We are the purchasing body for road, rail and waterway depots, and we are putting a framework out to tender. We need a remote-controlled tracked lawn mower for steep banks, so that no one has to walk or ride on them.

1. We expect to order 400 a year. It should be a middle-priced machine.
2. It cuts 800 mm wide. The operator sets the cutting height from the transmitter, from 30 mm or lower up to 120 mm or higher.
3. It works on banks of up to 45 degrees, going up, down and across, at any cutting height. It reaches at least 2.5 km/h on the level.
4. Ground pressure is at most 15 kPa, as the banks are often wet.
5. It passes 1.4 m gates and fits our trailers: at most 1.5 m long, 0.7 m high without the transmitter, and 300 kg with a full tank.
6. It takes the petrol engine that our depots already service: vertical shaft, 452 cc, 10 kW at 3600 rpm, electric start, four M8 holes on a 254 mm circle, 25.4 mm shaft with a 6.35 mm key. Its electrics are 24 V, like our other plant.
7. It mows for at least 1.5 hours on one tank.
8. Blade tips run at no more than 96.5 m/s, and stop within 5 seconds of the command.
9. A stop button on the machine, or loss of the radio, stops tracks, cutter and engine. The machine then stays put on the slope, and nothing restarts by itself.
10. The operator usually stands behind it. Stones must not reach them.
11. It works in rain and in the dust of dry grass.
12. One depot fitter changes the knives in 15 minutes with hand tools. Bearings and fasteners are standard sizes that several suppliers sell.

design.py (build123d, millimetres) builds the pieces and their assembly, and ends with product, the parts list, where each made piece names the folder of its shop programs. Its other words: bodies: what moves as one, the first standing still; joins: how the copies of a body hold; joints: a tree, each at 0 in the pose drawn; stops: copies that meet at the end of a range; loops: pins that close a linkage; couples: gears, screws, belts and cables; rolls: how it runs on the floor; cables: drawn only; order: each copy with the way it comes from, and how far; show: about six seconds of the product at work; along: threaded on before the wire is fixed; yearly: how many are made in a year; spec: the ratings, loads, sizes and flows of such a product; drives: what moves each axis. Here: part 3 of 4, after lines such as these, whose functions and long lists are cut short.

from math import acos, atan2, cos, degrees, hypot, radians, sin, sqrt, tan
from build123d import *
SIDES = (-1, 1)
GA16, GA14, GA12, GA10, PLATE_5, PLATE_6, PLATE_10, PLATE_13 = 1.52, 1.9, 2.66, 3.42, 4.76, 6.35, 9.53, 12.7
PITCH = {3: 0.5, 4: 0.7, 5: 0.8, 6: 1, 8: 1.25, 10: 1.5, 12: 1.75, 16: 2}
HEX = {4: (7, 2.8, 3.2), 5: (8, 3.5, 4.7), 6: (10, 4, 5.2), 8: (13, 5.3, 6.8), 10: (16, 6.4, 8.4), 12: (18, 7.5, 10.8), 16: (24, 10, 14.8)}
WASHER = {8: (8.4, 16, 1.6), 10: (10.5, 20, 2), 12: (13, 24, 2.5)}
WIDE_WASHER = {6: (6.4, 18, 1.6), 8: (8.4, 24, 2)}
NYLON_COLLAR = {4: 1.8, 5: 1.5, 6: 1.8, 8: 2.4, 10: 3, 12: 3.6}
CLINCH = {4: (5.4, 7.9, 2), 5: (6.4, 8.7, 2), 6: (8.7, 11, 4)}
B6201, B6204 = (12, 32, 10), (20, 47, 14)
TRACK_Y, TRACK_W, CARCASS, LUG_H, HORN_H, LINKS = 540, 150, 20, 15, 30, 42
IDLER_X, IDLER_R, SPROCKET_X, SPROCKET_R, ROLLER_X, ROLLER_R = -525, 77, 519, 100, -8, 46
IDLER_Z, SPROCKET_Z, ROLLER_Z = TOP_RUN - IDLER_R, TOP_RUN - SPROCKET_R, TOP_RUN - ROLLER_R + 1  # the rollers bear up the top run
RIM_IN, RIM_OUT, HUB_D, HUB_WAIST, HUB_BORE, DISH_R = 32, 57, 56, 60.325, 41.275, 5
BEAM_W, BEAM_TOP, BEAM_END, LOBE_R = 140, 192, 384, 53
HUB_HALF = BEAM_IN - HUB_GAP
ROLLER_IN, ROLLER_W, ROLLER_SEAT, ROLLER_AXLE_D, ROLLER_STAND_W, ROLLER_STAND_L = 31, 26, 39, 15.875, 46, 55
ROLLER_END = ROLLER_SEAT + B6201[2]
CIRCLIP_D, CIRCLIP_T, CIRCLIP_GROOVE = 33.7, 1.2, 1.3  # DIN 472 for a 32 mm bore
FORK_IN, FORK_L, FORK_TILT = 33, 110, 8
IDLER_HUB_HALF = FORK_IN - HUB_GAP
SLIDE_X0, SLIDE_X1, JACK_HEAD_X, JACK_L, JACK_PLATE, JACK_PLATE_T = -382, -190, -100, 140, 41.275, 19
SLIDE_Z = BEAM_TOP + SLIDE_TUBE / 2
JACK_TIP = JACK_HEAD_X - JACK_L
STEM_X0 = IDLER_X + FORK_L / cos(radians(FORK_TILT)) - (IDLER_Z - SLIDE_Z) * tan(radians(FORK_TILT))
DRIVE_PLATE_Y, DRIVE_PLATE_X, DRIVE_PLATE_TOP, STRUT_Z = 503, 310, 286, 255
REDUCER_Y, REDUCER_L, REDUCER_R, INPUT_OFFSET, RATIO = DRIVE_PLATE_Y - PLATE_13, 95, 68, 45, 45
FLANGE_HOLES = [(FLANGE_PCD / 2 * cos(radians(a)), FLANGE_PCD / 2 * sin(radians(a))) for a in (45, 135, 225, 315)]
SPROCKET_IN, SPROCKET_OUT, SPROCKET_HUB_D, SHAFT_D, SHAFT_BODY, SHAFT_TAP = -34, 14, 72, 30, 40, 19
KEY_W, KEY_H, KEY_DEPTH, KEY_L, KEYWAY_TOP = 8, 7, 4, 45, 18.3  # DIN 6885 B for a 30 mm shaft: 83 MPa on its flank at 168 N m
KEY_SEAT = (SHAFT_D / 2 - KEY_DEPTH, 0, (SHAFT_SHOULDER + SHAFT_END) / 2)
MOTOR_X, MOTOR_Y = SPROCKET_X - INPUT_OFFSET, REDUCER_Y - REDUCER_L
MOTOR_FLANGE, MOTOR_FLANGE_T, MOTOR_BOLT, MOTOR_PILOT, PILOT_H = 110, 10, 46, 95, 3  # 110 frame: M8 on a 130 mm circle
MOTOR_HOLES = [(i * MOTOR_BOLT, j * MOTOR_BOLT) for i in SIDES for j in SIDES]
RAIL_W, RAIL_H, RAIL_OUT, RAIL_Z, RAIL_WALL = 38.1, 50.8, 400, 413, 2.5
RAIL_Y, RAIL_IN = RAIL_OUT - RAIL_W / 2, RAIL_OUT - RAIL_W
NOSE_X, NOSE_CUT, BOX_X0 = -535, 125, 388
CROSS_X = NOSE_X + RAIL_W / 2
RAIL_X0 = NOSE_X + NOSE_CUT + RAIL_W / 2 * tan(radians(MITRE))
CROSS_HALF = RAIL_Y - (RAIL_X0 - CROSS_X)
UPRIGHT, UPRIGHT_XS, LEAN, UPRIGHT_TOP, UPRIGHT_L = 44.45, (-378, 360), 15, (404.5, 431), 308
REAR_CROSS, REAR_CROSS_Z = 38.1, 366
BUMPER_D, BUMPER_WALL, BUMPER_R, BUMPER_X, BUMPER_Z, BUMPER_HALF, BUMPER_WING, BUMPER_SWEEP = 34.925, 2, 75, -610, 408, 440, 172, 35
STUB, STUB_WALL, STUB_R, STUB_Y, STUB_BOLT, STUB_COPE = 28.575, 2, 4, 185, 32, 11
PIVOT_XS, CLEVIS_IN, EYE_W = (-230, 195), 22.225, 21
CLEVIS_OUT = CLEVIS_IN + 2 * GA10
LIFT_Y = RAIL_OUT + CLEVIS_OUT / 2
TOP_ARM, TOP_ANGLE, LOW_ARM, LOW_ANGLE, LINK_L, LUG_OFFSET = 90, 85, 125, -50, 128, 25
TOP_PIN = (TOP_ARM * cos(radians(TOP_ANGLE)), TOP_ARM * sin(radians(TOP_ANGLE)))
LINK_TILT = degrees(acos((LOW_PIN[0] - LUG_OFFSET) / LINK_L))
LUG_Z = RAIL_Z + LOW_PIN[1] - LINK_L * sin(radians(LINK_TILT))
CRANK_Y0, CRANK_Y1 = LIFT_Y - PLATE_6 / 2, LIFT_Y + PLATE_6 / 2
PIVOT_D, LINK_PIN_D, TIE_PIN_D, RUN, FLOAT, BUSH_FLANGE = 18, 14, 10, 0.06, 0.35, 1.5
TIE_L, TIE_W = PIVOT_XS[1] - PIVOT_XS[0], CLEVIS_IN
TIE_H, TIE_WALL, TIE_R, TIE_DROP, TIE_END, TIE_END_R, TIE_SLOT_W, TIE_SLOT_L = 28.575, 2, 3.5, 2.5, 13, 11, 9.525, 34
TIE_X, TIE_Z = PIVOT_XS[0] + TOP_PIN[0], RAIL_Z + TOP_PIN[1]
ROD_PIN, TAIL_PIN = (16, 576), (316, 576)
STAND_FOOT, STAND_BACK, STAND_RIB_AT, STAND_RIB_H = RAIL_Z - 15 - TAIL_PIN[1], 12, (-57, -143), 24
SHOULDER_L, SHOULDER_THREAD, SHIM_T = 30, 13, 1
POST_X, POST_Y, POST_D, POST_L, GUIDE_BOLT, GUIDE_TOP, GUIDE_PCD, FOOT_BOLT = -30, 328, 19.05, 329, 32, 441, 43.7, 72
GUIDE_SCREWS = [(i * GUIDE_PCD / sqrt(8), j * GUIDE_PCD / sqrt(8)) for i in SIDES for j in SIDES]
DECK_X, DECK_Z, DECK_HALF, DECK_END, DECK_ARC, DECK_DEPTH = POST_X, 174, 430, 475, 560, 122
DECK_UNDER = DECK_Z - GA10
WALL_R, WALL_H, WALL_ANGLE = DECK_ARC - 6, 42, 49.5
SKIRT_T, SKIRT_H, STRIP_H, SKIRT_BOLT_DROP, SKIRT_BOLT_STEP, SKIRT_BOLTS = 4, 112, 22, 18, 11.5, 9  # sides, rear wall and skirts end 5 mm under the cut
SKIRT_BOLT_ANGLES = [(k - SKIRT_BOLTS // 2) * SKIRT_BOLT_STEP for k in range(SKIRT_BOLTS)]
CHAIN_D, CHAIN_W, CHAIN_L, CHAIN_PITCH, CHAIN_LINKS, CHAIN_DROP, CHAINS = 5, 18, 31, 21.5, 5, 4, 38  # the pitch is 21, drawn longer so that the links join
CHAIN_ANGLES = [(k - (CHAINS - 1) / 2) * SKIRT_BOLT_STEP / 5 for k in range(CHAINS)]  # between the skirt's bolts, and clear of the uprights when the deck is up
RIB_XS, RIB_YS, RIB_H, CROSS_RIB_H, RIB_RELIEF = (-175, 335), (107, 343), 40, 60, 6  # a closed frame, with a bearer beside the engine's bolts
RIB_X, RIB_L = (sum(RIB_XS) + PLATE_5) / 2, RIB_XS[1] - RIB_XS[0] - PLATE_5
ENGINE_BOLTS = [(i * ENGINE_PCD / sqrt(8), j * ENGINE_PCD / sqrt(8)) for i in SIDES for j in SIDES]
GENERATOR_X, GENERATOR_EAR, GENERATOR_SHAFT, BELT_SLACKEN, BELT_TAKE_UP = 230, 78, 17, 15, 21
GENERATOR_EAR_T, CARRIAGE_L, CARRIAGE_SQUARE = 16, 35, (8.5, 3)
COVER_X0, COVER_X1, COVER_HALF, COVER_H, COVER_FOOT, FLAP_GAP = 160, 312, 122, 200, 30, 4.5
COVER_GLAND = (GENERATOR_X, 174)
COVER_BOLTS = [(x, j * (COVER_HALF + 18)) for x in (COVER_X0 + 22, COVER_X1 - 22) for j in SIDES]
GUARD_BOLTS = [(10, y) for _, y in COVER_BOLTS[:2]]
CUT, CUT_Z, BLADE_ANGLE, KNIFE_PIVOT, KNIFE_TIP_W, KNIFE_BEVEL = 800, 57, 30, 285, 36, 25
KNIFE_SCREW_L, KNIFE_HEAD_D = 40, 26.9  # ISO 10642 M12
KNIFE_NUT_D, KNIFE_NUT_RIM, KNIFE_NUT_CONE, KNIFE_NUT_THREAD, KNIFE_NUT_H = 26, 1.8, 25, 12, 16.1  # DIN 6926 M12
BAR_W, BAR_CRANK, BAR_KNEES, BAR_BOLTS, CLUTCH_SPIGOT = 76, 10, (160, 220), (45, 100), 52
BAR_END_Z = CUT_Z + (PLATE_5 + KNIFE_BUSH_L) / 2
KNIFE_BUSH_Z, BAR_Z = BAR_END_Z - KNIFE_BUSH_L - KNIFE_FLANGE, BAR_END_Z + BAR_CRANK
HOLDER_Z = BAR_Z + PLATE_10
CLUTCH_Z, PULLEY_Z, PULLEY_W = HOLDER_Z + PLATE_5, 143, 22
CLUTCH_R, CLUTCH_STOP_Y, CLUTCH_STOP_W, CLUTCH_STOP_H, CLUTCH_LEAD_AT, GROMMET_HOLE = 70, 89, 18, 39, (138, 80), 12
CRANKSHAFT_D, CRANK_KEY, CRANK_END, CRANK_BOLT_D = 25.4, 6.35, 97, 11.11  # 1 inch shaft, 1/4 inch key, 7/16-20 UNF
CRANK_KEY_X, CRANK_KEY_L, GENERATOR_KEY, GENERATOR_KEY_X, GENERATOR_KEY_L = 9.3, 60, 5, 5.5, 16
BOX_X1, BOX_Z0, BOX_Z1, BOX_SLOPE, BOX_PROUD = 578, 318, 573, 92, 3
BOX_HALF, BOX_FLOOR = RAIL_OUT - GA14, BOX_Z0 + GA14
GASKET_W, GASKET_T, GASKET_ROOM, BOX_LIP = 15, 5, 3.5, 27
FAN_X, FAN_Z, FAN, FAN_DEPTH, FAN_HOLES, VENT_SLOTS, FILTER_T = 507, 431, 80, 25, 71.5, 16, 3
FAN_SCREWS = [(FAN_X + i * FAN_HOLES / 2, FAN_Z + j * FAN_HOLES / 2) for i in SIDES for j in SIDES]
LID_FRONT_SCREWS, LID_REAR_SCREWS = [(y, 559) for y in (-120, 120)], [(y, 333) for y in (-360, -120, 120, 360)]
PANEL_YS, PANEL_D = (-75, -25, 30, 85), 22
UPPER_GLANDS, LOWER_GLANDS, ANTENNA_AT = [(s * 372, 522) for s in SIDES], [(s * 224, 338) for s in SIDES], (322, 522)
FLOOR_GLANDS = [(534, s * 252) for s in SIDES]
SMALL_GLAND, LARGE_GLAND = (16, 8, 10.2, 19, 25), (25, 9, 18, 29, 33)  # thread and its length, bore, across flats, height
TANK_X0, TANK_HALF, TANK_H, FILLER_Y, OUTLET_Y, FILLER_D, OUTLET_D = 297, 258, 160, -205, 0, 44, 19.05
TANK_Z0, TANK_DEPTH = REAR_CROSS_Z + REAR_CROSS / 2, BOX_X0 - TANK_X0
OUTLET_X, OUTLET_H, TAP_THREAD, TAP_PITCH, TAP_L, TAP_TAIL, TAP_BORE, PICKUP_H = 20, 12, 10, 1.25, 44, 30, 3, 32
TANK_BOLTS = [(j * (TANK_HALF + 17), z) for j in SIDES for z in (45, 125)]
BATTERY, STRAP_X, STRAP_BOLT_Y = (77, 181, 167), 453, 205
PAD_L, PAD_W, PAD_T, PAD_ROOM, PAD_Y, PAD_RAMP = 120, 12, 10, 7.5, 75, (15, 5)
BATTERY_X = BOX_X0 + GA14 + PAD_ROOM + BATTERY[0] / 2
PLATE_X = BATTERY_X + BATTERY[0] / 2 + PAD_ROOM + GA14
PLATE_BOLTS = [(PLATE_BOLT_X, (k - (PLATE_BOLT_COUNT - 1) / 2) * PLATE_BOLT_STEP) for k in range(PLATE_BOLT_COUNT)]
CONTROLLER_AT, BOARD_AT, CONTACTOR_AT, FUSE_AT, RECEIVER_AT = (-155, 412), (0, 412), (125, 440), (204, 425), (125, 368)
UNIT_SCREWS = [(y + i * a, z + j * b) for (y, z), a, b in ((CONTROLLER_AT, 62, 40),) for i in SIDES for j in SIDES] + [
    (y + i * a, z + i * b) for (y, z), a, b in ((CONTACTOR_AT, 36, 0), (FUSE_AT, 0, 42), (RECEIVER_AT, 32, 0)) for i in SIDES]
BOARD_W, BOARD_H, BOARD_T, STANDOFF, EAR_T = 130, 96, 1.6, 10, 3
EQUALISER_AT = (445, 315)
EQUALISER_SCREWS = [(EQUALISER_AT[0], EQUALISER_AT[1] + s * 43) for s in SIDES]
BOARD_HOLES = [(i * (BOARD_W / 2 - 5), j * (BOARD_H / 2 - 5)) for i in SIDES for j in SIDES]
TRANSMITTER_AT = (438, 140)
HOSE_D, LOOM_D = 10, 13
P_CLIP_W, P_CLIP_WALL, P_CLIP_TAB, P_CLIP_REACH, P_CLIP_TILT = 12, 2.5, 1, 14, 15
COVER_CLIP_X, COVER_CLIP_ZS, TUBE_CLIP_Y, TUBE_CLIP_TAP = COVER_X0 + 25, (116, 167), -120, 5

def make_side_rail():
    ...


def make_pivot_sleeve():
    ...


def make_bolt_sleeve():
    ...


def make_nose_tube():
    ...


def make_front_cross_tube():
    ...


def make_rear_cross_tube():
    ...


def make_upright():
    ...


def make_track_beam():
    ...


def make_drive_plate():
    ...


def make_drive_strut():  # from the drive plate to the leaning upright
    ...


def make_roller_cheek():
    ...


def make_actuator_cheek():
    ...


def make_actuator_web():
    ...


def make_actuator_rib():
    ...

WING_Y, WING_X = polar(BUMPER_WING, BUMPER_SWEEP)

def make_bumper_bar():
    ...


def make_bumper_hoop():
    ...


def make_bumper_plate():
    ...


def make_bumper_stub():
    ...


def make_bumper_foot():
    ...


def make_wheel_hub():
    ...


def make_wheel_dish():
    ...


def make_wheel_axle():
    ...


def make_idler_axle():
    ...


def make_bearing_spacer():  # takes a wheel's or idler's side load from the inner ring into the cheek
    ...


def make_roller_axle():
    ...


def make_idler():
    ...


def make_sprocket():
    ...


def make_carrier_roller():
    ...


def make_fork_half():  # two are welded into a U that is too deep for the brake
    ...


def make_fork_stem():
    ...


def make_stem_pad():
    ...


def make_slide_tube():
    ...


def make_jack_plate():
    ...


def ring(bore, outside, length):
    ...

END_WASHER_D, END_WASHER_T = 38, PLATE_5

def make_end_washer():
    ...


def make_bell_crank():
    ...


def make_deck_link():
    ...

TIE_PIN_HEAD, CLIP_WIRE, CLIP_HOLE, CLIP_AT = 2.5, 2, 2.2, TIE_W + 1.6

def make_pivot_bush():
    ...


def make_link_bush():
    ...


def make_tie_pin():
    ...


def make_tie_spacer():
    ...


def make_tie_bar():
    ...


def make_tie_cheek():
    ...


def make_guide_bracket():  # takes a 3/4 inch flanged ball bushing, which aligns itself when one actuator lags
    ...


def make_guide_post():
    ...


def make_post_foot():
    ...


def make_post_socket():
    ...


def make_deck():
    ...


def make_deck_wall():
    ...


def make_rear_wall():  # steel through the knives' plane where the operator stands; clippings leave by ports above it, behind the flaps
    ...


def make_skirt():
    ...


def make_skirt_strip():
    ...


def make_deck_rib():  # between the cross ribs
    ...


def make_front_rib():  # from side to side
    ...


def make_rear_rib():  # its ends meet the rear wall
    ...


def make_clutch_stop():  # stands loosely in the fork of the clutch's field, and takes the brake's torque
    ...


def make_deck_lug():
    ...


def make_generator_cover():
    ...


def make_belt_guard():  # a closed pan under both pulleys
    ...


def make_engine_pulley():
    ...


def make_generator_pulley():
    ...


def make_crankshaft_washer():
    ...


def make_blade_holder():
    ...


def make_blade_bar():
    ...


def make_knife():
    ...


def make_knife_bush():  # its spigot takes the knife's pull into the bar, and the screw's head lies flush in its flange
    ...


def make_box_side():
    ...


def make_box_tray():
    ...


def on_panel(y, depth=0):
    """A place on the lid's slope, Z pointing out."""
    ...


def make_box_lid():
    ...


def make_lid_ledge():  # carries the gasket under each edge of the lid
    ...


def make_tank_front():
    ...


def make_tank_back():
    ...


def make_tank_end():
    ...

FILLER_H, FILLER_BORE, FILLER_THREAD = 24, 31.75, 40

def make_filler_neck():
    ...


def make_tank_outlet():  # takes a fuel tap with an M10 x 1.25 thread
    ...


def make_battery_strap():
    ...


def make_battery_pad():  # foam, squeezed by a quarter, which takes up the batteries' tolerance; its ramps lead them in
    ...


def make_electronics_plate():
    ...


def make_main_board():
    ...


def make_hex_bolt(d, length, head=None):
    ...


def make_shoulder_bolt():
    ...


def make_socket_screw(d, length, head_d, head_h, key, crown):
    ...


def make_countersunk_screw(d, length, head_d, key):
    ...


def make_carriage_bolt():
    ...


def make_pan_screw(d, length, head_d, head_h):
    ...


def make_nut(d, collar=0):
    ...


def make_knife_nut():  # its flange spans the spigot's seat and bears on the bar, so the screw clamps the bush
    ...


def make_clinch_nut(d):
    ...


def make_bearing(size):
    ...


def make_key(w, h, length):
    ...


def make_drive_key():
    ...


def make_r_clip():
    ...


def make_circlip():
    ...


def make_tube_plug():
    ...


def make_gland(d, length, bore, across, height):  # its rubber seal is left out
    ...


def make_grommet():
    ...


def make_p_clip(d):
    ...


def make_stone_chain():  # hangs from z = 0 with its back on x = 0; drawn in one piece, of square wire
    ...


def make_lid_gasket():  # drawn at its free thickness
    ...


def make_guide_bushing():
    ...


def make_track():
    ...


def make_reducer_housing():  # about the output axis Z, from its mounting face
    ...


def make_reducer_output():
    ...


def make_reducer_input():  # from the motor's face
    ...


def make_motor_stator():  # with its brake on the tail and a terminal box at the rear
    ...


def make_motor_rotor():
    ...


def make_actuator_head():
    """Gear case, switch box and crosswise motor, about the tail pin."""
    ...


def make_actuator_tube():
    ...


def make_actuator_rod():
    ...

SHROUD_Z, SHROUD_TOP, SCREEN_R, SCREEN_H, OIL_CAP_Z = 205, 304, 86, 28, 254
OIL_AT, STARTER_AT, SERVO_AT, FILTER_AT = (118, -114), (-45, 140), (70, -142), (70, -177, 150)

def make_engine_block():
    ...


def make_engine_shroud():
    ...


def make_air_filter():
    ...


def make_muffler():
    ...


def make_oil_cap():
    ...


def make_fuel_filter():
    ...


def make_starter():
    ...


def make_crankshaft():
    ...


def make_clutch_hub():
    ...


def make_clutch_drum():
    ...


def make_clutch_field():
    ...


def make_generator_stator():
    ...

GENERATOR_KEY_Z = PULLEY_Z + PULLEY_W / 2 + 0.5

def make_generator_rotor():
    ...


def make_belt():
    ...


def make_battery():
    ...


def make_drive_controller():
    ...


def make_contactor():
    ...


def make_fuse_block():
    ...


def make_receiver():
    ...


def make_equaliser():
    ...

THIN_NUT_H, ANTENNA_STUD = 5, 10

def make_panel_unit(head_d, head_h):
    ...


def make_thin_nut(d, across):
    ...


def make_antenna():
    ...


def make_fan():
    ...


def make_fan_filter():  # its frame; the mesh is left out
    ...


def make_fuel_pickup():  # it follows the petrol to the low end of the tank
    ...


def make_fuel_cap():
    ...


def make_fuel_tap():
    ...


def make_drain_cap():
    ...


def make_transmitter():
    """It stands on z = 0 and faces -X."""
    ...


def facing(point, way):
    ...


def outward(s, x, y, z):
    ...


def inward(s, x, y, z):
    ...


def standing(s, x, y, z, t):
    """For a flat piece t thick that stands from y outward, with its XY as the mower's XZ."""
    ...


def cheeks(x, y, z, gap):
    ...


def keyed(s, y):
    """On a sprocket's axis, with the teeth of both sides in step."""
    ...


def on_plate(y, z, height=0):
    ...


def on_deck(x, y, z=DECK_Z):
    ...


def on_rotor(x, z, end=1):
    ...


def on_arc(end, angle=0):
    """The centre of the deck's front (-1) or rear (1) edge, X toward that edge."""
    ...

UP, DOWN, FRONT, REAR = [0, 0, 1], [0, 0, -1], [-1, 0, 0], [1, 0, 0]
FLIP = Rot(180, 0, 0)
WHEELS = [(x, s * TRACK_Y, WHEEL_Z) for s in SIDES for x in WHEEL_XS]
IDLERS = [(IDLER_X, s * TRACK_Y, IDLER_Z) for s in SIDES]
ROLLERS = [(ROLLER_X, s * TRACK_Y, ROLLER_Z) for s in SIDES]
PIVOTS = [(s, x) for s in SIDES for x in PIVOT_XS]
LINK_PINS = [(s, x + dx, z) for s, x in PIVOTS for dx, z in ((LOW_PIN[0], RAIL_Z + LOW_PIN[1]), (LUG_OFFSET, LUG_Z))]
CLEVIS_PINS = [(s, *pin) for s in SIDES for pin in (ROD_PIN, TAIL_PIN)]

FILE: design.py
ACTUATORS = [Pos(TAIL_PIN[0], s * LIFT_Y, TAIL_PIN[1]) * Rot(90 + 90 * s, 0, 0) for s in SIDES]  # the right one lies on its back, so that both motors point inboard
STUB_BOLTS = [s * STUB_Y + i * STUB_BOLT for s in SIDES for i in SIDES]
GUIDE_BOLTS = [(s, POST_X + i * GUIDE_BOLT) for s in SIDES for i in SIDES]
FOOT_BOLTS = [(i * FOOT_BOLT, s * POST_Y) for s in SIDES for i in SIDES]
FLOOR_BOLTS = [*PLATE_BOLTS, *[(STRAP_X, s * STRAP_BOLT_Y) for s in SIDES]]
BOARD_POSTS = [(BOARD_AT[0] + y, BOARD_AT[1] + z) for y, z in BOARD_HOLES]
TANK_AT = Pos(TANK_X0, 0, TANK_Z0)
LINK_Y = CRANK_Y1 + BUSH_FLANGE + FLOAT

SKIRT_BOLT_PLACES = [on_arc(end, a) * Pos(WALL_R, 0, -SKIRT_BOLT_DROP) * Rot(0, 90, 0) for end in SIDES for a in SKIRT_BOLT_ANGLES]
LEAD_GLANDS = [facing((BOX_X0, y, z), FRONT) for y, z in UPPER_GLANDS]
LOOM_GLANDS = [*[facing((BOX_X0 + GA14, y, z), REAR) for y, z in LOWER_GLANDS], outward(-1, DECK_X + COVER_GLAND[0], COVER_HALF, DECK_Z + COVER_GLAND[1]),
               *[facing((x, y, BOX_Z0), DOWN) for x, y in FLOOR_GLANDS]]
ANTENNA, DRAIN_END, DRAIN_WAY = facing((BOX_X0, *ANTENNA_AT), FRONT), (-160, -370, DECK_Z + 8), (-0.2, -1, 0)
PAD_Z = BOX_FLOOR + BATTERY[2] / 2
PADS = [place * Rot(0, 0, 90) * Rot(90, 0, 0) * Pos(0, 0, -PAD_W / 2) for place in (
    *[facing((x, s * PAD_Y, PAD_Z), way) for x, way in ((BOX_X0 + GA14, REAR), (PLATE_X - GA14, FRONT)) for s in SIDES],
    *[facing((STRAP_X, s * BATTERY[1] / 2, BOX_FLOOR + BATTERY[2] + PAD_ROOM), DOWN) for s in SIDES],
    *[inward(s, STRAP_X, BATTERY[1] + PAD_ROOM, PAD_Z) for s in SIDES])]
FANS = [inward(-1, FAN_X, BOX_HALF - FILTER_T, FAN_Z), outward(1, FAN_X, BOX_HALF - FILTER_T - FAN_DEPTH, FAN_Z)]  # both blow to the right: in on the left, out on the right
LEDGES = [Pos(0, s * (BOX_HALF - GASKET_W / 2), 0) for s in SIDES]
MOTORS = [inward(s, MOTOR_X, MOTOR_Y, SPROCKET_Z) for s in SIDES]
BEHIND_SHEET = FLIP * Pos(0, 0, GA14)
COVER_CLIPS = [outward(s, DECK_X + COVER_CLIP_X, COVER_HALF, DECK_Z + z) * Rot(0, 0, -s * P_CLIP_TILT) for s, z in zip(SIDES, COVER_CLIP_ZS)]
TUBE_CLIP = facing((UPRIGHT_XS[1], TUBE_CLIP_Y, REAR_CROSS_Z - REAR_CROSS / 2), DOWN)


def either_end(centres, reach):
    """On both ends of each cross axle, Z pointing away from its middle."""
    return [facing((x, y + e * reach, z), (0, e, 0)) for x, y, z in centres for e in SIDES]


if __name__ == "__main__":
    rail, nose, upright, beam, drive_plate, strut = make_side_rail(), make_nose_tube(), make_upright(), make_track_beam(), make_drive_plate(), make_drive_strut()
    roller_cheek, roller_axle, roller, slide_tube, jack_plate = make_roller_cheek(), make_roller_axle(), make_carrier_roller(), make_slide_tube(), make_jack_plate()
    stub, bumper_foot, plug, actuator_cheek, box_side = make_bumper_stub(), make_bumper_foot(), make_tube_plug(), make_actuator_cheek(), make_box_side()
    track, hub, dish, wheel_axle, idler, idler_axle = make_track(), make_wheel_hub(), make_wheel_dish(), make_wheel_axle(), make_idler(), make_idler_axle()
    fork, stem, pad, sprocket, end_washer, drive_key = make_fork_half(), make_fork_stem(), make_stem_pad(), make_sprocket(), make_end_washer(), make_drive_key()
    ledge, gasket, fan_filter, carriage_bolt = make_lid_ledge(), make_lid_gasket(), make_fan_filter(), make_carriage_bolt()
    reducer, output, pinion, stator, rotor = make_reducer_housing(), make_reducer_output(), make_reducer_input(), make_motor_stator(), make_motor_rotor()
    crank, link, pivot_bush, link_bush, tie_bar, tie_cheek = make_bell_crank(), make_deck_link(), make_pivot_bush(), make_link_bush(), make_tie_bar(), make_tie_cheek()
    tie_pin, tie_spacer, clip, actuator_head, actuator_tube, rod = make_tie_pin(), make_tie_spacer(), make_r_clip(), make_actuator_head(), make_actuator_tube(), make_actuator_rod()
    guide_bracket, bushing, post, post_foot, socket = make_guide_bracket(), make_guide_bushing(), make_guide_post(), make_post_foot(), make_post_socket()
    skirt, strip, rib, deck_lug, knife, knife_bush = make_skirt(), make_skirt_strip(), make_deck_rib(), make_deck_lug(), make_knife(), make_knife_bush()
    tank_end, battery, fan, panel_nut, standoff = make_tank_end(), make_battery(), make_fan(), make_thin_nut(PANEL_D, 27), ring(3, 4.2, STANDOFF)
    lead_gland, loom_gland, lead_nut, loom_nut = make_gland(*SMALL_GLAND), make_gland(*LARGE_GLAND), make_thin_nut(SMALL_GLAND[0], 22), make_thin_nut(LARGE_GLAND[0], 32)
    actuator_rib, circlip, shoulder_bolt, shim = make_actuator_rib(), make_circlip(), make_shoulder_bolt(), ring(10.1, 20, SHIM_T)
    battery_pad, actuator_web, pivot_sleeve, bolt_sleeve = make_battery_pad(), make_actuator_web(), make_pivot_sleeve(), make_bolt_sleeve()
    bearing_spacer, hose_clip, stone_chain = make_bearing_spacer(), make_p_clip(HOSE_D), make_stone_chain()
    inner_6201, outer_6201, inner_6204, outer_6204 = (r for size in (B6201, B6204) for r in make_bearing(size))
    bolt = {size: make_hex_bolt(*size) for size in ((6, 10), (6, 12), (6, 20), (8, 20), (8, 25), (8, 30), (8, 55), (10, 25), (10, 30), (12, 80), (16, JACK_L))}
    cap_5, cap_8 = make_socket_screw(5, 16, 8.5, 5, 4, 0.5), make_socket_screw(8, 20, 13, 8, 6, 0.8)
    button_5, button_6 = make_socket_screw(5, 8, 9.5, 2.75, 3, 2.4), make_socket_screw(6, 12, 10.5, 3.3, 4, 2.8)
    pan_3, pan_4, pan_4_long = make_pan_screw(3, 6, 5.6, 2.4), make_pan_screw(4, 8, 8, 3.1), make_pan_screw(4, 40, 8, 3.1)
    countersunk, knife_nut = make_countersunk_screw(12, KNIFE_SCREW_L, KNIFE_HEAD_D, 8), make_knife_nut()
    nut = {d: make_nut(d, NYLON_COLLAR.get(d, 0)) for d in HEX}
    washer, wide, clinch = {d: ring(*v) for d, v in WASHER.items()}, {d: ring(*v) for d, v in WIDE_WASHER.items()}, {d: make_clinch_nut(d) for d in CLINCH}

    assembly = Compound(children=[
        *[Pos(RAIL_X0, s * RAIL_Y, RAIL_Z) * Rot(90 + 90 * s, 0, 0) * rail for s in SIDES],  # Side rail
        *[Pos((RAIL_X0 + CROSS_X) / 2, s * (RAIL_Y + CROSS_HALF) / 2, RAIL_Z) * Rot(0, 0, -90 - 45 * s) * nose for s in SIDES],  # Nose tube
        Pos(CROSS_X, 0, RAIL_Z) * Rot(0, 0, -90) * make_front_cross_tube(),  # Front cross tube-1
        *[outward(s, x, RAIL_IN, RAIL_Z) * pivot_sleeve for s, x in PIVOTS],  # Pivot sleeve
        *[place * bolt_sleeve for place in [outward(s, x, RAIL_IN, RAIL_Z) for s, x in GUIDE_BOLTS] + [facing((NOSE_X, y, BUMPER_Z), (1, 0, 0)) for y in STUB_BOLTS]],  # Bolt sleeve
        Location(Plane((UPRIGHT_XS[1], 0, REAR_CROSS_Z), x_dir=(0, 1, 0), z_dir=(1, 0, 0))) * make_rear_cross_tube(),  # Rear cross tube-1
        *[Location(Plane((x, s * UPRIGHT_TOP[0], UPRIGHT_TOP[1]), x_dir=(0, s * sin(radians(LEAN)), -cos(radians(LEAN))), z_dir=(s, 0, 0))) * Pos(0, -UPRIGHT / 2) * upright for s in SIDES for x in UPRIGHT_XS],  # Upright
        *[Pos(0, s * TRACK_Y, BEAM_TOP) * beam for s in SIDES],  # Track beam
        *[standing(s, SPROCKET_X, DRIVE_PLATE_Y - PLATE_13, SPROCKET_Z, PLATE_13) * drive_plate for s in SIDES],  # Drive plate
        *[Location(Plane((UPRIGHT_XS[1], s * (DRIVE_PLATE_Y - PLATE_13), STRUT_Z), x_dir=(0, -s, 0), z_dir=(-s, 0, 0))) * strut for s in SIDES],  # Drive strut
        *[Pos(SLIDE_X0, s * TRACK_Y, SLIDE_Z) * slide_tube for s in SIDES],  # Slide tube
        *[facing((SLIDE_X1 - JACK_PLATE_T, s * TRACK_Y, SLIDE_Z), (1, 0, 0)) * jack_plate for s in SIDES],  # Jack plate
        *[place * roller_cheek for p in ROLLERS for place in cheeks(*p, ROLLER_STAND_W - 2 * GA10)],  # Roller cheek
        *[facing(p, (0, 1, 0)) * roller_axle for p in ROLLERS],  # Roller axle
        *[place * actuator_cheek for s in SIDES for place in cheeks(TAIL_PIN[0], s * LIFT_Y, TAIL_PIN[1], CLEVIS_IN)],  # Actuator cheek
        *[facing((TAIL_PIN[0] + STAND_BACK - GA10, s * LIFT_Y, TAIL_PIN[1] + STAND_FOOT), (1, 0, 0)) * actuator_web for s in SIDES],  # Actuator web
        *[facing((TAIL_PIN[0] + STAND_RIB_AT[0], s * LIFT_Y, TAIL_PIN[1] + STAND_RIB_AT[1]), (1, 0, 0)) * actuator_rib for s in SIDES],  # Actuator rib
        make_box_tray(),  # Box tray-1
        *[standing(s, 0, BOX_HALF, 0, GA14) * box_side for s in SIDES],  # Box side
        *[place * ledge for place in LEDGES],  # Lid ledge
        *[place * gasket for place in LEDGES],  # Lid gasket

        Pos(BUMPER_X, 0, BUMPER_Z) * make_bumper_bar(),  # Bumper bar-1
        Pos(BUMPER_X, 0, BUMPER_Z) * make_bumper_hoop(),  # Bumper hoop-1
        facing((BUMPER_X - GA14 / 2, 0, BUMPER_Z), (1, 0, 0)) * make_bumper_plate(),  # Bumper plate-1
        *[Pos(BUMPER_X + STUB_COPE, s * STUB_Y, BUMPER_Z) * Rot(90, 0, 0) * stub for s in SIDES],  # Bumper stub
        *[facing((NOSE_X - PLATE_5, s * STUB_Y, BUMPER_Z), (1, 0, 0)) * bumper_foot for s in SIDES],  # Bumper foot
        *[Location(Plane((BUMPER_X + WING_X, s * (BUMPER_HALF + WING_Y), BUMPER_Z), z_dir=(WING_X, s * WING_Y, 0))) * plug for s in SIDES],  # Tube plug
        *[facing((NOSE_X + RAIL_W, y, BUMPER_Z), (1, 0, 0)) * bolt[8, 55] for y in STUB_BOLTS],  # Bumper bolt
        *[facing((NOSE_X - PLATE_5, y, BUMPER_Z), (-1, 0, 0)) * nut[8] for y in STUB_BOLTS],  # Bumper nut

        *[Pos(0, s * TRACK_Y, 0) * Rot(90, 0, 0) * track for s in SIDES],  # Track
        *[facing(p, (0, 1, 0)) * hub for p in WHEELS],  # Wheel hub
        *[place * dish for place in either_end(WHEELS, RIM_IN)],  # Wheel dish
        *[facing(p, (0, 1, 0)) * wheel_axle for p in WHEELS],  # Wheel axle
        *[facing(p, (0, 1, 0)) * idler for p in IDLERS],  # Idler
        *[facing(p, (0, 1, 0)) * idler_axle for p in IDLERS],  # Idler axle
        *[place * inner_6204 for place in either_end(WHEELS, HUB_HALF - B6204[2]) + either_end(IDLERS, IDLER_HUB_HALF - B6204[2])],  # Wheel bearing inner
        *[place * outer_6204 for place in either_end(WHEELS, HUB_HALF - B6204[2]) + either_end(IDLERS, IDLER_HUB_HALF - B6204[2])],  # Wheel bearing outer
        *[place * bearing_spacer for place in either_end(WHEELS, HUB_HALF) + either_end(IDLERS, IDLER_HUB_HALF)],  # Bearing spacer
        *[place * washer[10] for place in either_end(WHEELS, BEAM_W / 2) + either_end(IDLERS, FORK_IN + PLATE_5)],  # Axle washer
        *[place * Pos(0, 0, WASHER[10][2]) * bolt[10, 25] for place in either_end(WHEELS, BEAM_W / 2) + either_end(IDLERS, FORK_IN + PLATE_5)],  # Axle bolt
        *[Pos(p) * Rot(0, FORK_TILT, 0) * turn * fork for p in IDLERS for turn in (Pos(), FLIP)],  # Fork half
        *[Pos(STEM_X0, s * TRACK_Y, SLIDE_Z) * stem for s in SIDES],  # Fork stem
        *[facing((JACK_TIP - PLATE_6, s * TRACK_Y, SLIDE_Z), (1, 0, 0)) * pad for s in SIDES],  # Stem pad
        *[facing((JACK_HEAD_X, s * TRACK_Y, SLIDE_Z), (1, 0, 0)) * bolt[16, JACK_L] for s in SIDES],  # Jack bolt
        *[facing((SLIDE_X1, s * TRACK_Y, SLIDE_Z), (1, 0, 0)) * nut[16] for s in SIDES],  # Jack nut
        *[place * roller for place in either_end(ROLLERS, ROLLER_IN)],  # Carrier roller
        *[place * inner_6201 for place in either_end(ROLLERS, ROLLER_SEAT)],  # Roller bearing inner
        *[place * outer_6201 for place in either_end(ROLLERS, ROLLER_SEAT)],  # Roller bearing outer
        *[place * circlip for place in either_end(ROLLERS, ROLLER_SEAT - CIRCLIP_T)],  # Roller circlip
        *[place * wide[6] for place in either_end(ROLLERS, ROLLER_END)],  # Roller washer
        *[place * button_6 for place in either_end(ROLLERS, ROLLER_END + WIDE_WASHER[6][2])],  # Roller screw

        *[keyed(s, TRACK_Y) * sprocket for s in SIDES],  # Sprocket
        *[keyed(s, REDUCER_Y) * Pos(KEY_SEAT) * drive_key for s in SIDES],  # Drive key
        *[keyed(s, TRACK_Y + SPROCKET_OUT) * end_washer for s in SIDES],  # End washer
        *[keyed(s, TRACK_Y + SPROCKET_OUT + END_WASHER_T) * cap_8 for s in SIDES],  # End screw
        *[outward(s, SPROCKET_X + x, DRIVE_PLATE_Y, SPROCKET_Z + z) * bolt[8, 25] for s in SIDES for x, z in FLANGE_HOLES],  # Reducer bolt
        *[outward(s, SPROCKET_X, REDUCER_Y, SPROCKET_Z) * reducer for s in SIDES],  # Reducer housing
        *[keyed(s, REDUCER_Y) * output for s in SIDES],  # Reducer output
        *[place * pinion for place in MOTORS],  # Reducer input
        *[place * stator for place in MOTORS],  # Motor stator
        *[place * rotor for place in MOTORS],  # Motor rotor
        *[place * Pos(x, y, MOTOR_FLANGE_T) * cap_8 for place in MOTORS for x, y in MOTOR_HOLES],  # Motor screw

        *[standing(s, x, CRANK_Y0, RAIL_Z, PLATE_6) * crank for s, x in PIVOTS],  # Bell crank
        *[outward(s, x, RAIL_OUT, RAIL_Z) * pivot_bush for s, x in PIVOTS],  # Pivot bush
        *[place * washer[12] for s, x in PIVOTS for place in (outward(s, x, CRANK_Y1 + FLOAT, RAIL_Z), inward(s, x, RAIL_IN, RAIL_Z))],  # Pivot washer
        *[outward(s, x, CRANK_Y1 + FLOAT + WASHER[12][2], RAIL_Z) * bolt[12, 80] for s, x in PIVOTS],  # Pivot bolt
        *[inward(s, x, RAIL_IN - WASHER[12][2], RAIL_Z) * nut[12] for s, x in PIVOTS],  # Pivot nut
        *[standing(s, x + LUG_OFFSET, LINK_Y, LUG_Z, PLATE_6) * Rot(0, 0, LINK_TILT) * link for s, x in PIVOTS],  # Deck link
        *[outward(s, x, CRANK_Y1, z) * link_bush for s, x, z in LINK_PINS],  # Link bush
        *[outward(s, x, LINK_Y + PLATE_6 + FLOAT, z) * wide[8] for s, x, z in LINK_PINS],  # Link washer
        *[outward(s, x, LINK_Y + PLATE_6 + FLOAT + WIDE_WASHER[8][2], z) * bolt[8, 30] for s, x, z in LINK_PINS],  # Link bolt
        *[inward(s, x, CRANK_Y0, z) * nut[8] for s, x, z in LINK_PINS],  # Link nut
        *[Pos(TIE_X + TIE_L / 2, s * LIFT_Y, TIE_Z + TIE_DROP) * tie_bar for s in SIDES],  # Tie bar
        *[place * tie_cheek for s in SIDES for place in cheeks(ROD_PIN[0], s * LIFT_Y, ROD_PIN[1], CLEVIS_IN)],  # Tie cheek
        *[inward(s, x + TOP_PIN[0], LIFT_Y + TIE_W / 2 + TIE_PIN_HEAD, TIE_Z) * tie_pin for s, x in PIVOTS],  # Tie pin
        *[place * tie_spacer for place in either_end([(x + TOP_PIN[0], s * LIFT_Y, TIE_Z) for s, x in PIVOTS], (PLATE_6 + FLOAT) / 2)],  # Tie spacer
        *[inward(s, x + TOP_PIN[0], LIFT_Y + TIE_W / 2 - CLIP_AT, TIE_Z) * Rot(0, 0, 180 * PIVOT_XS.index(x)) * clip for s, x in PIVOTS],  # Tie clip
        *[place * actuator_head for place in ACTUATORS],  # Actuator head
        *[place * actuator_tube for place in ACTUATORS],  # Actuator tube
        *[Pos(ROD_PIN[0], s * LIFT_Y, ROD_PIN[1]) * rod for s in SIDES],  # Actuator rod
        *[outward(s, x, RAIL_OUT + CLEVIS_OUT, z) * shim for s, x, z in CLEVIS_PINS],  # Clevis shim
        *[outward(s, x, RAIL_OUT + CLEVIS_OUT + SHIM_T, z) * shoulder_bolt for s, x, z in CLEVIS_PINS],  # Clevis bolt
        *[inward(s, x, RAIL_OUT, z) * washer[8] for s, x, z in CLEVIS_PINS],  # Clevis washer
        *[inward(s, x, RAIL_OUT - WASHER[8][2], z) * nut[8] for s, x, z in CLEVIS_PINS],  # Clevis nut
        *[Pos(POST_X, s * POST_Y, GUIDE_TOP) * Rot(0, 0, 90 - 90 * s) * guide_bracket for s in SIDES],  # Guide bracket
        *[Pos(POST_X, s * POST_Y, GUIDE_TOP) * bushing for s in SIDES],  # Guide bushing
        *[Pos(POST_X + x, s * POST_Y + y, GUIDE_TOP + 3) * cap_5 for s in SIDES for x, y in GUIDE_SCREWS],  # Guide screw
        *[Pos(POST_X + x, s * POST_Y + y, GUIDE_TOP - GA10) * FLIP * nut[5] for s in SIDES for x, y in GUIDE_SCREWS],  # Bushing nut
        *[outward(s, x, RAIL_OUT, RAIL_Z) * wide[8] for s, x in GUIDE_BOLTS],  # Guide washer
        *[outward(s, x, RAIL_OUT + WIDE_WASHER[8][2], RAIL_Z) * bolt[8, 55] for s, x in GUIDE_BOLTS],  # Guide bolt
        *[inward(s, x, RAIL_IN - GA10, RAIL_Z) * nut[8] for s, x in GUIDE_BOLTS],  # Guide nut

        on_deck(0, 0) * make_deck(),  # Deck-1
        on_arc(-1) * make_deck_wall(),  # Deck wall-1
        on_arc(1) * make_rear_wall(),  # Rear wall-1
        *[standing(s, DECK_X + RIB_X, y, DECK_UNDER, PLATE_5) * rib for y in RIB_YS for s in SIDES],  # Deck rib
        facing((DECK_X + RIB_XS[0], 0, DECK_UNDER), REAR) * make_front_rib(),  # Front rib-1
        facing((DECK_X + RIB_XS[1], 0, DECK_UNDER), REAR) * make_rear_rib(),  # Rear rib-1
        facing((DECK_X - PLATE_5 / 2, CLUTCH_STOP_Y, DECK_UNDER), REAR) * make_clutch_stop(),  # Clutch stop-1
        on_deck(*CLUTCH_LEAD_AT) * make_grommet(),  # Grommet-1
        *[standing(s, x + LUG_OFFSET, CRANK_Y0, LUG_Z, PLATE_6) * deck_lug for s, x in PIVOTS],  # Deck lug
        *[on_arc(end) * Pos(0, 0, STRIP_H / 2 - SKIRT_BOLT_DROP) * skirt for end in SIDES],  # Skirt
        *[on_arc(end) * Pos(0, 0, STRIP_H / 2 - SKIRT_BOLT_DROP) * strip for end in SIDES],  # Skirt strip
        *[on_arc(-1, a) * Pos(WALL_R + SKIRT_T + GA14, 0, -CHAIN_DROP) * stone_chain for a in CHAIN_ANGLES],  # Stone chain
        *[place * Pos(0, 0, SKIRT_T + GA14) * bolt[6, 20] for place in SKIRT_BOLT_PLACES],  # Skirt bolt
        *[place * FLIP * Pos(0, 0, GA10) * nut[6] for place in SKIRT_BOLT_PLACES],  # Skirt nut
        *[on_deck(0, s * POST_Y) * post_foot for s in SIDES],  # Post foot
        *[on_deck(0, s * POST_Y, DECK_Z + PLATE_10) * socket for s in SIDES],  # Post socket
        *[on_deck(0, s * POST_Y, DECK_Z + PLATE_10) * post for s in SIDES],  # Guide post
        *[on_deck(0, s * POST_Y) * FLIP * bolt[10, 25] for s in SIDES],  # Post bolt
        *[on_deck(x, y, DECK_UNDER) * FLIP * bolt[8, 30] for x, y in FOOT_BOLTS],  # Foot bolt
        *[on_deck(x, y, DECK_Z + PLATE_10) * wide[8] for x, y in FOOT_BOLTS],  # Foot washer
        *[on_deck(x, y, DECK_Z + PLATE_10 + WIDE_WASHER[8][2]) * nut[8] for x, y in FOOT_BOLTS],  # Foot nut
        on_deck(0, 0) * make_engine_block(),  # Engine block-1
        on_deck(0, 0) * make_engine_shroud(),  # Engine shroud-1
        on_deck(0, 0) * make_air_filter(),  # Air filter-1
        on_deck(0, 0) * make_muffler(),  # Muffler-1
        on_deck(*OIL_AT, DECK_Z + OIL_CAP_Z) * make_oil_cap(),  # Oil cap-1
        on_deck(*STARTER_AT, DECK_Z + SHROUD_Z - 20) * make_starter(),  # Starter-1
        on_deck(*FILTER_AT[:2], DECK_Z + FILTER_AT[2]) * Rot(0, 90, 0) * make_fuel_filter(),  # Fuel filter-1
        Location(Plane(DRAIN_END, z_dir=DRAIN_WAY)) * make_drain_cap(),  # Drain cap-1
        on_deck(0, 0) * make_crankshaft(),  # Crankshaft-1
        on_deck(GENERATOR_X, 0) * make_generator_stator(),  # Generator stator-1
        on_deck(GENERATOR_X, 0) * make_generator_rotor(),  # Generator rotor-1
        *[on_deck(x, y, DECK_UNDER) * FLIP * washer[8] for x, y in ENGINE_BOLTS],  # Deck washer
        *[on_deck(x, y, DECK_UNDER - WASHER[8][2]) * FLIP * bolt[8, 25] for x, y in ENGINE_BOLTS],  # Engine bolt
        *[on_deck(GENERATOR_X, s * GENERATOR_EAR, DECK_UNDER) * FLIP * carriage_bolt for s in SIDES],  # Generator bolt
        *[on_deck(GENERATOR_X, s * GENERATOR_EAR, DECK_Z + GENERATOR_EAR_T) * washer[8] for s in SIDES],  # Generator washer
        *[on_deck(GENERATOR_X, s * GENERATOR_EAR, DECK_Z + GENERATOR_EAR_T + WASHER[8][2]) * nut[8] for s in SIDES],  # Generator nut
        on_deck(CRANK_KEY_X, 0, (PULLEY_Z + PULLEY_W + CRANK_END) / 2) * make_key(CRANK_KEY, CRANK_KEY, CRANK_KEY_L),  # Crankshaft key-1
        on_deck(GENERATOR_X + GENERATOR_KEY_X, 0, GENERATOR_KEY_Z) * make_key(GENERATOR_KEY, GENERATOR_KEY, GENERATOR_KEY_L),  # Generator key-1
        on_deck(0, 0, PULLEY_Z + PULLEY_W / 2) * make_engine_pulley(),  # Engine pulley-1
        on_deck(GENERATOR_X, 0, PULLEY_Z + PULLEY_W / 2) * make_generator_pulley(),  # Generator pulley-1
        on_deck(GENERATOR_X, 0, PULLEY_Z) * FLIP * end_washer,  # End washer-3
        on_deck(GENERATOR_X, 0, PULLEY_Z - END_WASHER_T) * FLIP * bolt[8, 20],  # Pulley bolt-1
        on_deck(0, 0, PULLEY_Z + PULLEY_W / 2) * make_belt(),  # Belt-1
        on_deck(0, 0) * make_generator_cover(),  # Generator cover-1
        on_deck(0, 0, DECK_UNDER) * FLIP * make_belt_guard(),  # Belt guard-1
        *[on_deck(x, y, DECK_UNDER - GA14) * FLIP * clinch[6] for x, y in COVER_BOLTS + GUARD_BOLTS],  # Guard nut
        *[on_deck(x, y, DECK_Z + GA14) * bolt[6, 12] for x, y in COVER_BOLTS],  # Cover bolt
        *[on_deck(x, y) * bolt[6, 10] for x, y in GUARD_BOLTS],  # Guard bolt
        on_deck(0, 0, CLUTCH_Z) * make_clutch_hub(),  # Clutch hub-1
        on_deck(0, 0, CLUTCH_Z) * make_clutch_field(),  # Clutch field-1
        on_rotor(0, CLUTCH_Z) * make_clutch_drum(),  # Clutch drum-1
        on_deck(0, 0, CRANK_END - 1) * FLIP * make_crankshaft_washer(),  # Crankshaft washer-1

        on_deck(0, 0, CRANK_END - 1 - PLATE_6) * FLIP * make_hex_bolt(CRANK_BOLT_D, 31.75, (15.88, 7.1)),  # Crankshaft bolt-1
        on_rotor(0, HOLDER_Z) * make_blade_holder(),  # Blade holder-1
        on_rotor(0, BAR_Z) * make_blade_bar(),  # Blade bar-1
        *[on_rotor(x, BAR_Z, end) * FLIP * washer[10] for x in BAR_BOLTS for end in SIDES],  # Blade washer
        *[on_rotor(x, BAR_Z - WASHER[10][2], end) * FLIP * bolt[10, 30] for x in BAR_BOLTS for end in SIDES],  # Blade bolt
        *[on_rotor(BAR_BOLTS[1], CLUTCH_Z, end) * nut[10] for end in SIDES],  # Blade nut
        *[on_rotor(KNIFE_PIVOT, CUT_Z, end) * knife for end in SIDES],  # Knife
        *[on_rotor(KNIFE_PIVOT, KNIFE_BUSH_Z, end) * knife_bush for end in SIDES],  # Knife bush
        *[on_rotor(KNIFE_PIVOT, KNIFE_BUSH_Z, end) * FLIP * countersunk for end in SIDES],  # Knife bolt
        *[on_rotor(KNIFE_PIVOT, BAR_END_Z + PLATE_10, end) * knife_nut for end in SIDES],  # Knife nut

        TANK_AT * make_tank_back(),  # Tank back-1
        TANK_AT * make_tank_front(),  # Tank front-1
        *[TANK_AT * standing(s, 0, TANK_HALF - 3 - GA16, 0, GA16) * tank_end for s in SIDES],  # Tank end
        TANK_AT * Pos(TANK_DEPTH / 2, FILLER_Y, TANK_H) * make_filler_neck(),  # Filler neck-1
        TANK_AT * Pos(TANK_DEPTH / 2, FILLER_Y, TANK_H + FILLER_H) * make_fuel_cap(),  # Fuel cap-1
        TANK_AT * Pos(OUTLET_X, OUTLET_Y, 0) * FLIP * make_tank_outlet(),  # Tank outlet-1
        TANK_AT * Pos(OUTLET_X, OUTLET_Y, -OUTLET_H) * FLIP * make_fuel_tap(),  # Fuel tap-1
        TANK_AT * Pos(TANK_DEPTH / 2, FILLER_Y, GA16) * make_fuel_pickup(),  # Fuel pickup-1
        *[facing((BOX_X0 - GA16, y, TANK_Z0 + z), (-1, 0, 0)) * bolt[6, 10] for y, z in TANK_BOLTS],  # Tank bolt
        *[facing((BOX_X0 + GA14, y, TANK_Z0 + z), (1, 0, 0)) * clinch[6] for y, z in TANK_BOLTS],  # Tank nut
        *[Pos(BATTERY_X, s * BATTERY[1] / 2, BOX_FLOOR) * battery for s in SIDES],  # Battery
        *[place * battery_pad for place in PADS],  # Battery pad
        Pos(STRAP_X, 0, BOX_FLOOR) * make_battery_strap(),  # Battery strap-1
        make_electronics_plate(),  # Electronics plate-1
        *[Pos(x, y, BOX_Z0) * FLIP * bolt[6, 10] for x, y in FLOOR_BOLTS],  # Floor bolt
        *[Pos(x, y, BOX_FLOOR + GA14) * clinch[6] for x, y in FLOOR_BOLTS],  # Floor nut
        on_plate(*CONTROLLER_AT) * make_drive_controller(),  # Drive controller-1
        on_plate(*CONTACTOR_AT) * make_contactor(),  # Contactor-1
        on_plate(*FUSE_AT) * make_fuse_block(),  # Fuse block-1
        on_plate(*RECEIVER_AT) * make_receiver(),  # Receiver-1
        Pos(*EQUALISER_AT, BOX_FLOOR) * make_equaliser(),  # Equaliser-1
        *[Pos(x, y, BOX_FLOOR + EAR_T) * pan_4 for x, y in EQUALISER_SCREWS],  # Equaliser screw
        *[Pos(x, y, BOX_Z0) * FLIP * clinch[4] for x, y in EQUALISER_SCREWS],  # Equaliser nut
        *[on_plate(y, z, EAR_T) * pan_4 for y, z in UNIT_SCREWS],  # Unit screw
        *[on_plate(y, z, -GA14) * FLIP * clinch[4] for y, z in UNIT_SCREWS],  # Unit nut
        *[on_plate(y, z, -GA14) * standoff for y, z in BOARD_POSTS],  # Standoff
        on_plate(*BOARD_AT, STANDOFF - GA14) * make_main_board(),  # Main board-1
        *[on_plate(y, z, STANDOFF - GA14 + BOARD_T) * pan_3 for y, z in BOARD_POSTS],  # Board screw
        *[inward(s, FAN_X, BOX_HALF, FAN_Z) * fan_filter for s in SIDES],  # Fan filter
        *[place * fan for place in FANS],  # Fan
        *[outward(s, x, RAIL_OUT, z) * pan_4_long for s in SIDES for x, z in FAN_SCREWS],  # Fan screw
        *[inward(s, x, BOX_HALF - FILTER_T - FAN_DEPTH, z) * nut[4] for s in SIDES for x, z in FAN_SCREWS],  # Fan nut
        *[place * lead_gland for place in LEAD_GLANDS],  # Lead gland
        *[place * BEHIND_SHEET * lead_nut for place in LEAD_GLANDS],  # Lead gland nut
        *[place * loom_gland for place in LOOM_GLANDS],  # Loom gland
        *[place * BEHIND_SHEET * loom_nut for place in LOOM_GLANDS],  # Loom gland nut
        *[place * hose_clip for place in (COVER_CLIPS[0], TUBE_CLIP)],  # Hose clip
        COVER_CLIPS[1] * make_p_clip(LOOM_D),  # Loom clip-1
        *[place * Pos(0, 0, P_CLIP_TAB) * button_5 for place in (*COVER_CLIPS, TUBE_CLIP)],  # Clip screw, thread lock
        *[place * BEHIND_SHEET * clinch[5] for place in COVER_CLIPS],  # Cover nut
        ANTENNA * make_antenna(),  # Antenna-1
        make_box_lid(),  # Box lid-1
        *[place * button_5 for place in [facing((BOX_X0 - GA14, y, z), (-1, 0, 0)) for y, z in LID_FRONT_SCREWS] + [facing((BOX_X1, y, z), (1, 0, 0)) for y, z in LID_REAR_SCREWS]],  # Lid screw
        *[place * clinch[5] for place in [facing((BOX_X0 + GA14, y, z), (1, 0, 0)) for y, z in LID_FRONT_SCREWS] + [facing((BOX_X1 - 2 * GA14, y, z), (-1, 0, 0)) for y, z in LID_REAR_SCREWS]],  # Lid nut
        on_panel(PANEL_YS[0]) * make_panel_unit(28, 14),  # Voltmeter-1
        on_panel(PANEL_YS[1]) * make_panel_unit(24, 14),  # Start button-1
        on_panel(PANEL_YS[2]) * make_panel_unit(40, 30),  # Stop button-1
        on_panel(PANEL_YS[3]) * make_panel_unit(26, 20),  # Main switch-1
        *[place * BEHIND_SHEET * panel_nut for place in [*map(on_panel, PANEL_YS), ANTENNA]],  # Panel nut
        Pos(*TRANSMITTER_AT, BOX_Z1) * make_transmitter(),  # Transmitter-1
    ])


# ---------------------------------------------------------------- product

BLACK, ZINC = "#1c1d20 paint", "zinc steel"
S235, DC01, TURNING = "mild steel S235", "steel DC01", "free-cutting steel 11SMnPb30"
ACROSS = [0, 1, 0]
HANDS = [(0, -1, "left"), (1, 1, "right")]
ENDS = ("front", "rear")


def made(material, finish, *names, **more):
    return {n: {"folder": n.lower().replace(" ", "_"), "material": material, "finish": finish, **more} for n in names}


def standard(size, *names):
    return {n: {"bought": size} for n in names}


def unit(name, finish, material, grams, **more):
    return {"bought": name, "finish": finish, "material": material, "grams": grams, **more}


def thread(d, start, end, male=False, pitch=None):
    return {"male": male, "d": d, "pitch": pitch or PITCH[d], "from": list(start), "to": list(end)}


def copies(name, count, group=0):
    """The names of one run of count copies: the first, the second and so on."""
    return [f"{name}-{group * count + k + 1}" for k in range(count)]


def one(name, index=0):
    return f"{name}-{index + 1}"


def put(what, way=None, travel=60):
    step = {"put": [what] if isinstance(what, str) else what}
    return {**step, "from": list(way), "travel": travel} if way else step


def steered(what, *moves):
    return {"put": [what] if isinstance(what, str) else what, "path": [list(m) for m in moves]}


def group(name, steps, way, travel):
    return [{"group": name, "steps": steps}, put("@" + name, way, travel)]


def side(s):
    return [0, s, 0]


def hinge(name, on, moves, at, axis=ACROSS, **more):
    return {"name": name, "type": "hinge", "on": on, "moves": moves, "at": list(at), "axis": axis, **more}


ENGINE = "vertical-shaft four-stroke petrol motor, 452 cc, 10 kW at 3600 rpm, governed to 2250 rpm, with electric start and pulse fuel pump"
REDUCER = "two-stage helical gearbox 45:1, 200 N m, offset input, flange-mounted, shaft 30 on taper roller bearings with lip seals"
MOTOR = "brushed DC motor 24 V 1000 W 3000 rpm, IP54, 110 flange, with spring-applied brake"
ACTUATOR = "linear actuator 24 V 60 W 2500 N, 100 mm stroke, self-locking screw, overload cut-out, end switches set 91 mm apart"
GENERATOR = "generator 28 V 2000 W with rectifier and regulator"
CLUTCH = "electromagnetic blade clutch-brake 24 V 55 W, 25.4 bore, 80 N m, spring-applied brake 12 N m, output flange on a sealed double-row bearing 3207-2RS"
CLIP_SCREW = "Clip screw, thread lock"
PANEL_THREAD = [thread(PANEL_D, (0, 0, 0), (0, 0, -14), True, 1.5)]

# Nuts have nylon inserts, but for the jack's lock nut and those of glands and switches. Screws in tapped holes and clinch nuts get threadlocker.
pieces = {
    **made(S235, BLACK, "Side rail", "Nose tube", "Front cross tube", "Rear cross tube", "Upright", "Track beam", "Drive plate", "Drive strut", "Slide tube", "Jack plate",
           "Roller cheek", "Roller axle", "Actuator cheek", "Actuator web", "Actuator rib", "Bumper bar", "Bumper hoop", "Bumper plate", "Bumper stub", "Bumper foot", "Wheel hub", "Fork half",
           "Fork stem", "Stem pad", "Bell crank", "Deck link", "Tie bar", "Tie cheek", "Guide bracket", "Post foot", "Post socket", "Deck", "Deck wall", "Deck rib", "Deck lug",
           "Rear wall", "Front rib", "Rear rib", "Clutch stop", "Filler neck", "Tank outlet", "Pivot sleeve", "Bolt sleeve"),
    **made(DC01, BLACK, "Wheel dish", "Box tray", "Box side", "Box lid", "Skirt strip", "Generator cover", "Belt guard", "Tank back", "Tank front", "Tank end",
           "Battery strap", "Electronics plate", "Lid ledge"),
    **made("structural steel S355", ZINC, "Blade bar"),
    **made("ductile iron", BLACK, "Idler", "Sprocket"),
    **made(TURNING, ZINC, "Wheel axle", "Idler axle", "Bearing spacer", "Tie pin", "Engine pulley", "Generator pulley"),
    **made(S235, ZINC, "End washer", "Crankshaft washer", "Blade holder"),
    **made("alloy steel 42CrMo4", "blackened steel", "Knife bush"),
    **made("hardened shaft steel", "chrome", "Guide post"),
    **made("wear steel 450 HB", "orange paint", "Knife"),
    **made("phosphor bronze", "bronze", "Pivot bush", "Link bush"),
    **made("PA6", "#eeedb8 plastic", "Carrier roller"),
    **made("acetal (POM)", "black plastic", "Tie spacer"),
    **made("rubber", "black rubber", "Skirt"),
    **made("foam", "black rubber", "Battery pad"),
    **made("FR4", "green", "Main board"),
    **{f"{place} bearing {part}": unit(f"sealed ball bearing {size}-2RS", "steel", "steel", round(grams * share))
       for place, size, grams in (("Wheel", 6204, 106), ("Roller", 6201, 37)) for part, share in (("inner", 0.3), ("outer", 0.7))},
    **standard("ISO4017 M6x10", "Guard bolt", "Tank bolt", "Floor bolt"),
    **standard("ISO4017 M6x12", "Cover bolt"),
    **standard("ISO4017 M6x20", "Skirt bolt"),
    **standard("ISO4017 M8x20", "Pulley bolt"),
    **standard("ISO4017 M8x25", "Reducer bolt", "Engine bolt"),
    **standard("ISO4017 M8x30", "Link bolt", "Foot bolt"),
    **standard("ISO4017 M8x55", "Bumper bolt", "Guide bolt"),
    **standard("ISO4017 M10x25", "Axle bolt", "Post bolt"),
    **standard("ISO4017 M10x30", "Blade bolt"),
    **standard(f"ISO10642 M12x{KNIFE_SCREW_L}", "Knife bolt"),
    **standard("ISO4017 M12x80", "Pivot bolt"),
    "Jack bolt": {"bought": f"ISO4017 M16x{JACK_L}", "finish": "blackened steel"},
    **standard("ISO4762 M5x16", "Guide screw"),
    **standard("ISO4762 M8x20", "End screw", "Motor screw"),
    **standard("ISO7380 M5x8", "Lid screw", CLIP_SCREW),
    "Roller screw": {"bought": "ISO7380 M6x12", "finish": ZINC},
    **standard("ISO7045 M3x6", "Board screw"),
    **standard("ISO7045 M4x8", "Unit screw", "Equaliser screw"),
    **standard("ISO7045 M4x40", "Fan screw"),
    **standard("ISO4032 M16", "Jack nut"),
    **standard("ISO10511 M4", "Fan nut"),
    **standard("ISO7040 M5", "Bushing nut"),
    **standard("ISO7040 M6", "Skirt nut"),
    **standard("ISO7040 M8", "Bumper nut", "Link nut", "Guide nut", "Foot nut", "Clevis nut", "Generator nut"),
    **standard("ISO7040 M10", "Blade nut"),
    **standard("ISO7040 M12", "Pivot nut"),
    **standard("ISO7089 M8", "Deck washer", "Clevis washer", "Generator washer"),
    **standard("ISO7089 M10", "Axle washer", "Blade washer"),
    **standard("ISO7089 M12", "Pivot washer"),
    **standard("CLINCH M4", "Unit nut", "Equaliser nut"),
    **standard("CLINCH M5", "Lid nut", "Cover nut"),
    **standard("CLINCH M6", "Guard nut", "Tank nut", "Floor nut"),
    **standard(f"STANDOFF M3x{STANDOFF}", "Standoff"),
    "Knife nut": unit("hexagon flange lock nut with nylon insert DIN 6926 M12, class 10", ZINC, "steel", 23, threads=[thread(12, (0, 0, 0), (0, 0, KNIFE_NUT_THREAD))]),
    "Tie clip": unit("R-clip, 2 mm wire, for a 10 mm pin", ZINC, "spring steel", 2, flexible=True),
    "Roller washer": unit("wide washer ISO 7093, 6.4 x 18", ZINC, "steel", 3),
    **{n: unit("wide washer ISO 7093, 8.4 x 24", ZINC, "steel", 6) for n in ("Link washer", "Guide washer", "Foot washer")},
    "Clevis shim": unit("shim washer 10 x 20 x 1", ZINC, "steel", 2),
    "Clevis bolt": unit("hexagon shoulder bolt 10 x 30, M8", "blackened steel", "steel", 35, threads=[thread(8, (0, 0, -SHOULDER_L), (0, 0, -SHOULDER_L - SHOULDER_THREAD), True)]),
    "Roller circlip": unit("internal circlip DIN 472, 32 x 1.2", "blackened steel", "spring steel", 2, flexible=True),
    "Crankshaft bolt": unit("hexagon bolt 7/16-20 UNF x 1 1/4", ZINC, "steel", 35, threads=[thread(CRANK_BOLT_D, (0, 0, 0), (0, 0, -31.75), True, 1.27)]),
    "Drive key": unit(f"parallel key DIN 6885 B {KEY_W} x {KEY_H} x {KEY_L}", "steel", "steel", 20),
    "Generator bolt": unit(f"carriage bolt ISO 8678 M8 x {CARRIAGE_L}", ZINC, "steel", 20, threads=[thread(8, (0, 0, -CARRIAGE_SQUARE[1]), (0, 0, -CARRIAGE_L), True)]),
    "Grommet": unit(f"rubber grommet for a {GROMMET_HOLE} mm hole", "black rubber", "rubber", 1),
    "Stone chain": unit(f"steel chain, {CHAIN_D} mm wire, 21 mm pitch, {CHAIN_LINKS} links", BLACK, "steel", 52),
    "Lid gasket": unit(f"self-adhesive EPDM sponge strip {GASKET_W} x {GASKET_T}", "black rubber", "foam", 4),
    "Crankshaft key": unit("parallel key 1/4 inch x 60", "steel", "steel", 18),
    "Generator key": unit("parallel key DIN 6885 A 5 x 5 x 16", "steel", "steel", 3),
    "Tube plug": unit("ribbed rubber tube plug 35", "#55575c rubber", "rubber", 8),
    "Lead gland": {"bought": "GLAND M16", "finish": "black plastic"},
    "Loom gland": unit("cable gland M25 x 1.5 with a multi-hole seal", "black plastic", "PA6", 18, threads=[thread(LARGE_GLAND[0], (0, 0, 0), (0, 0, -LARGE_GLAND[1]), True, 1.5)]),
    **{name: unit(f"lock nut M{d} x 1.5", "black plastic", "PA6", 3, threads=[thread(d, (0, 0, 0), (0, 0, THIN_NUT_H), pitch=1.5)])
       for name, d in (("Lead gland nut", SMALL_GLAND[0]), ("Loom gland nut", LARGE_GLAND[0]), ("Panel nut", PANEL_D))},
    **{name: unit(f"rubber-lined P-clip {d} mm, {P_CLIP_W} mm band, long tab", ZINC, "steel", 7) for name, d in (("Hose clip", HOSE_D), ("Loom clip", LOOM_D))},
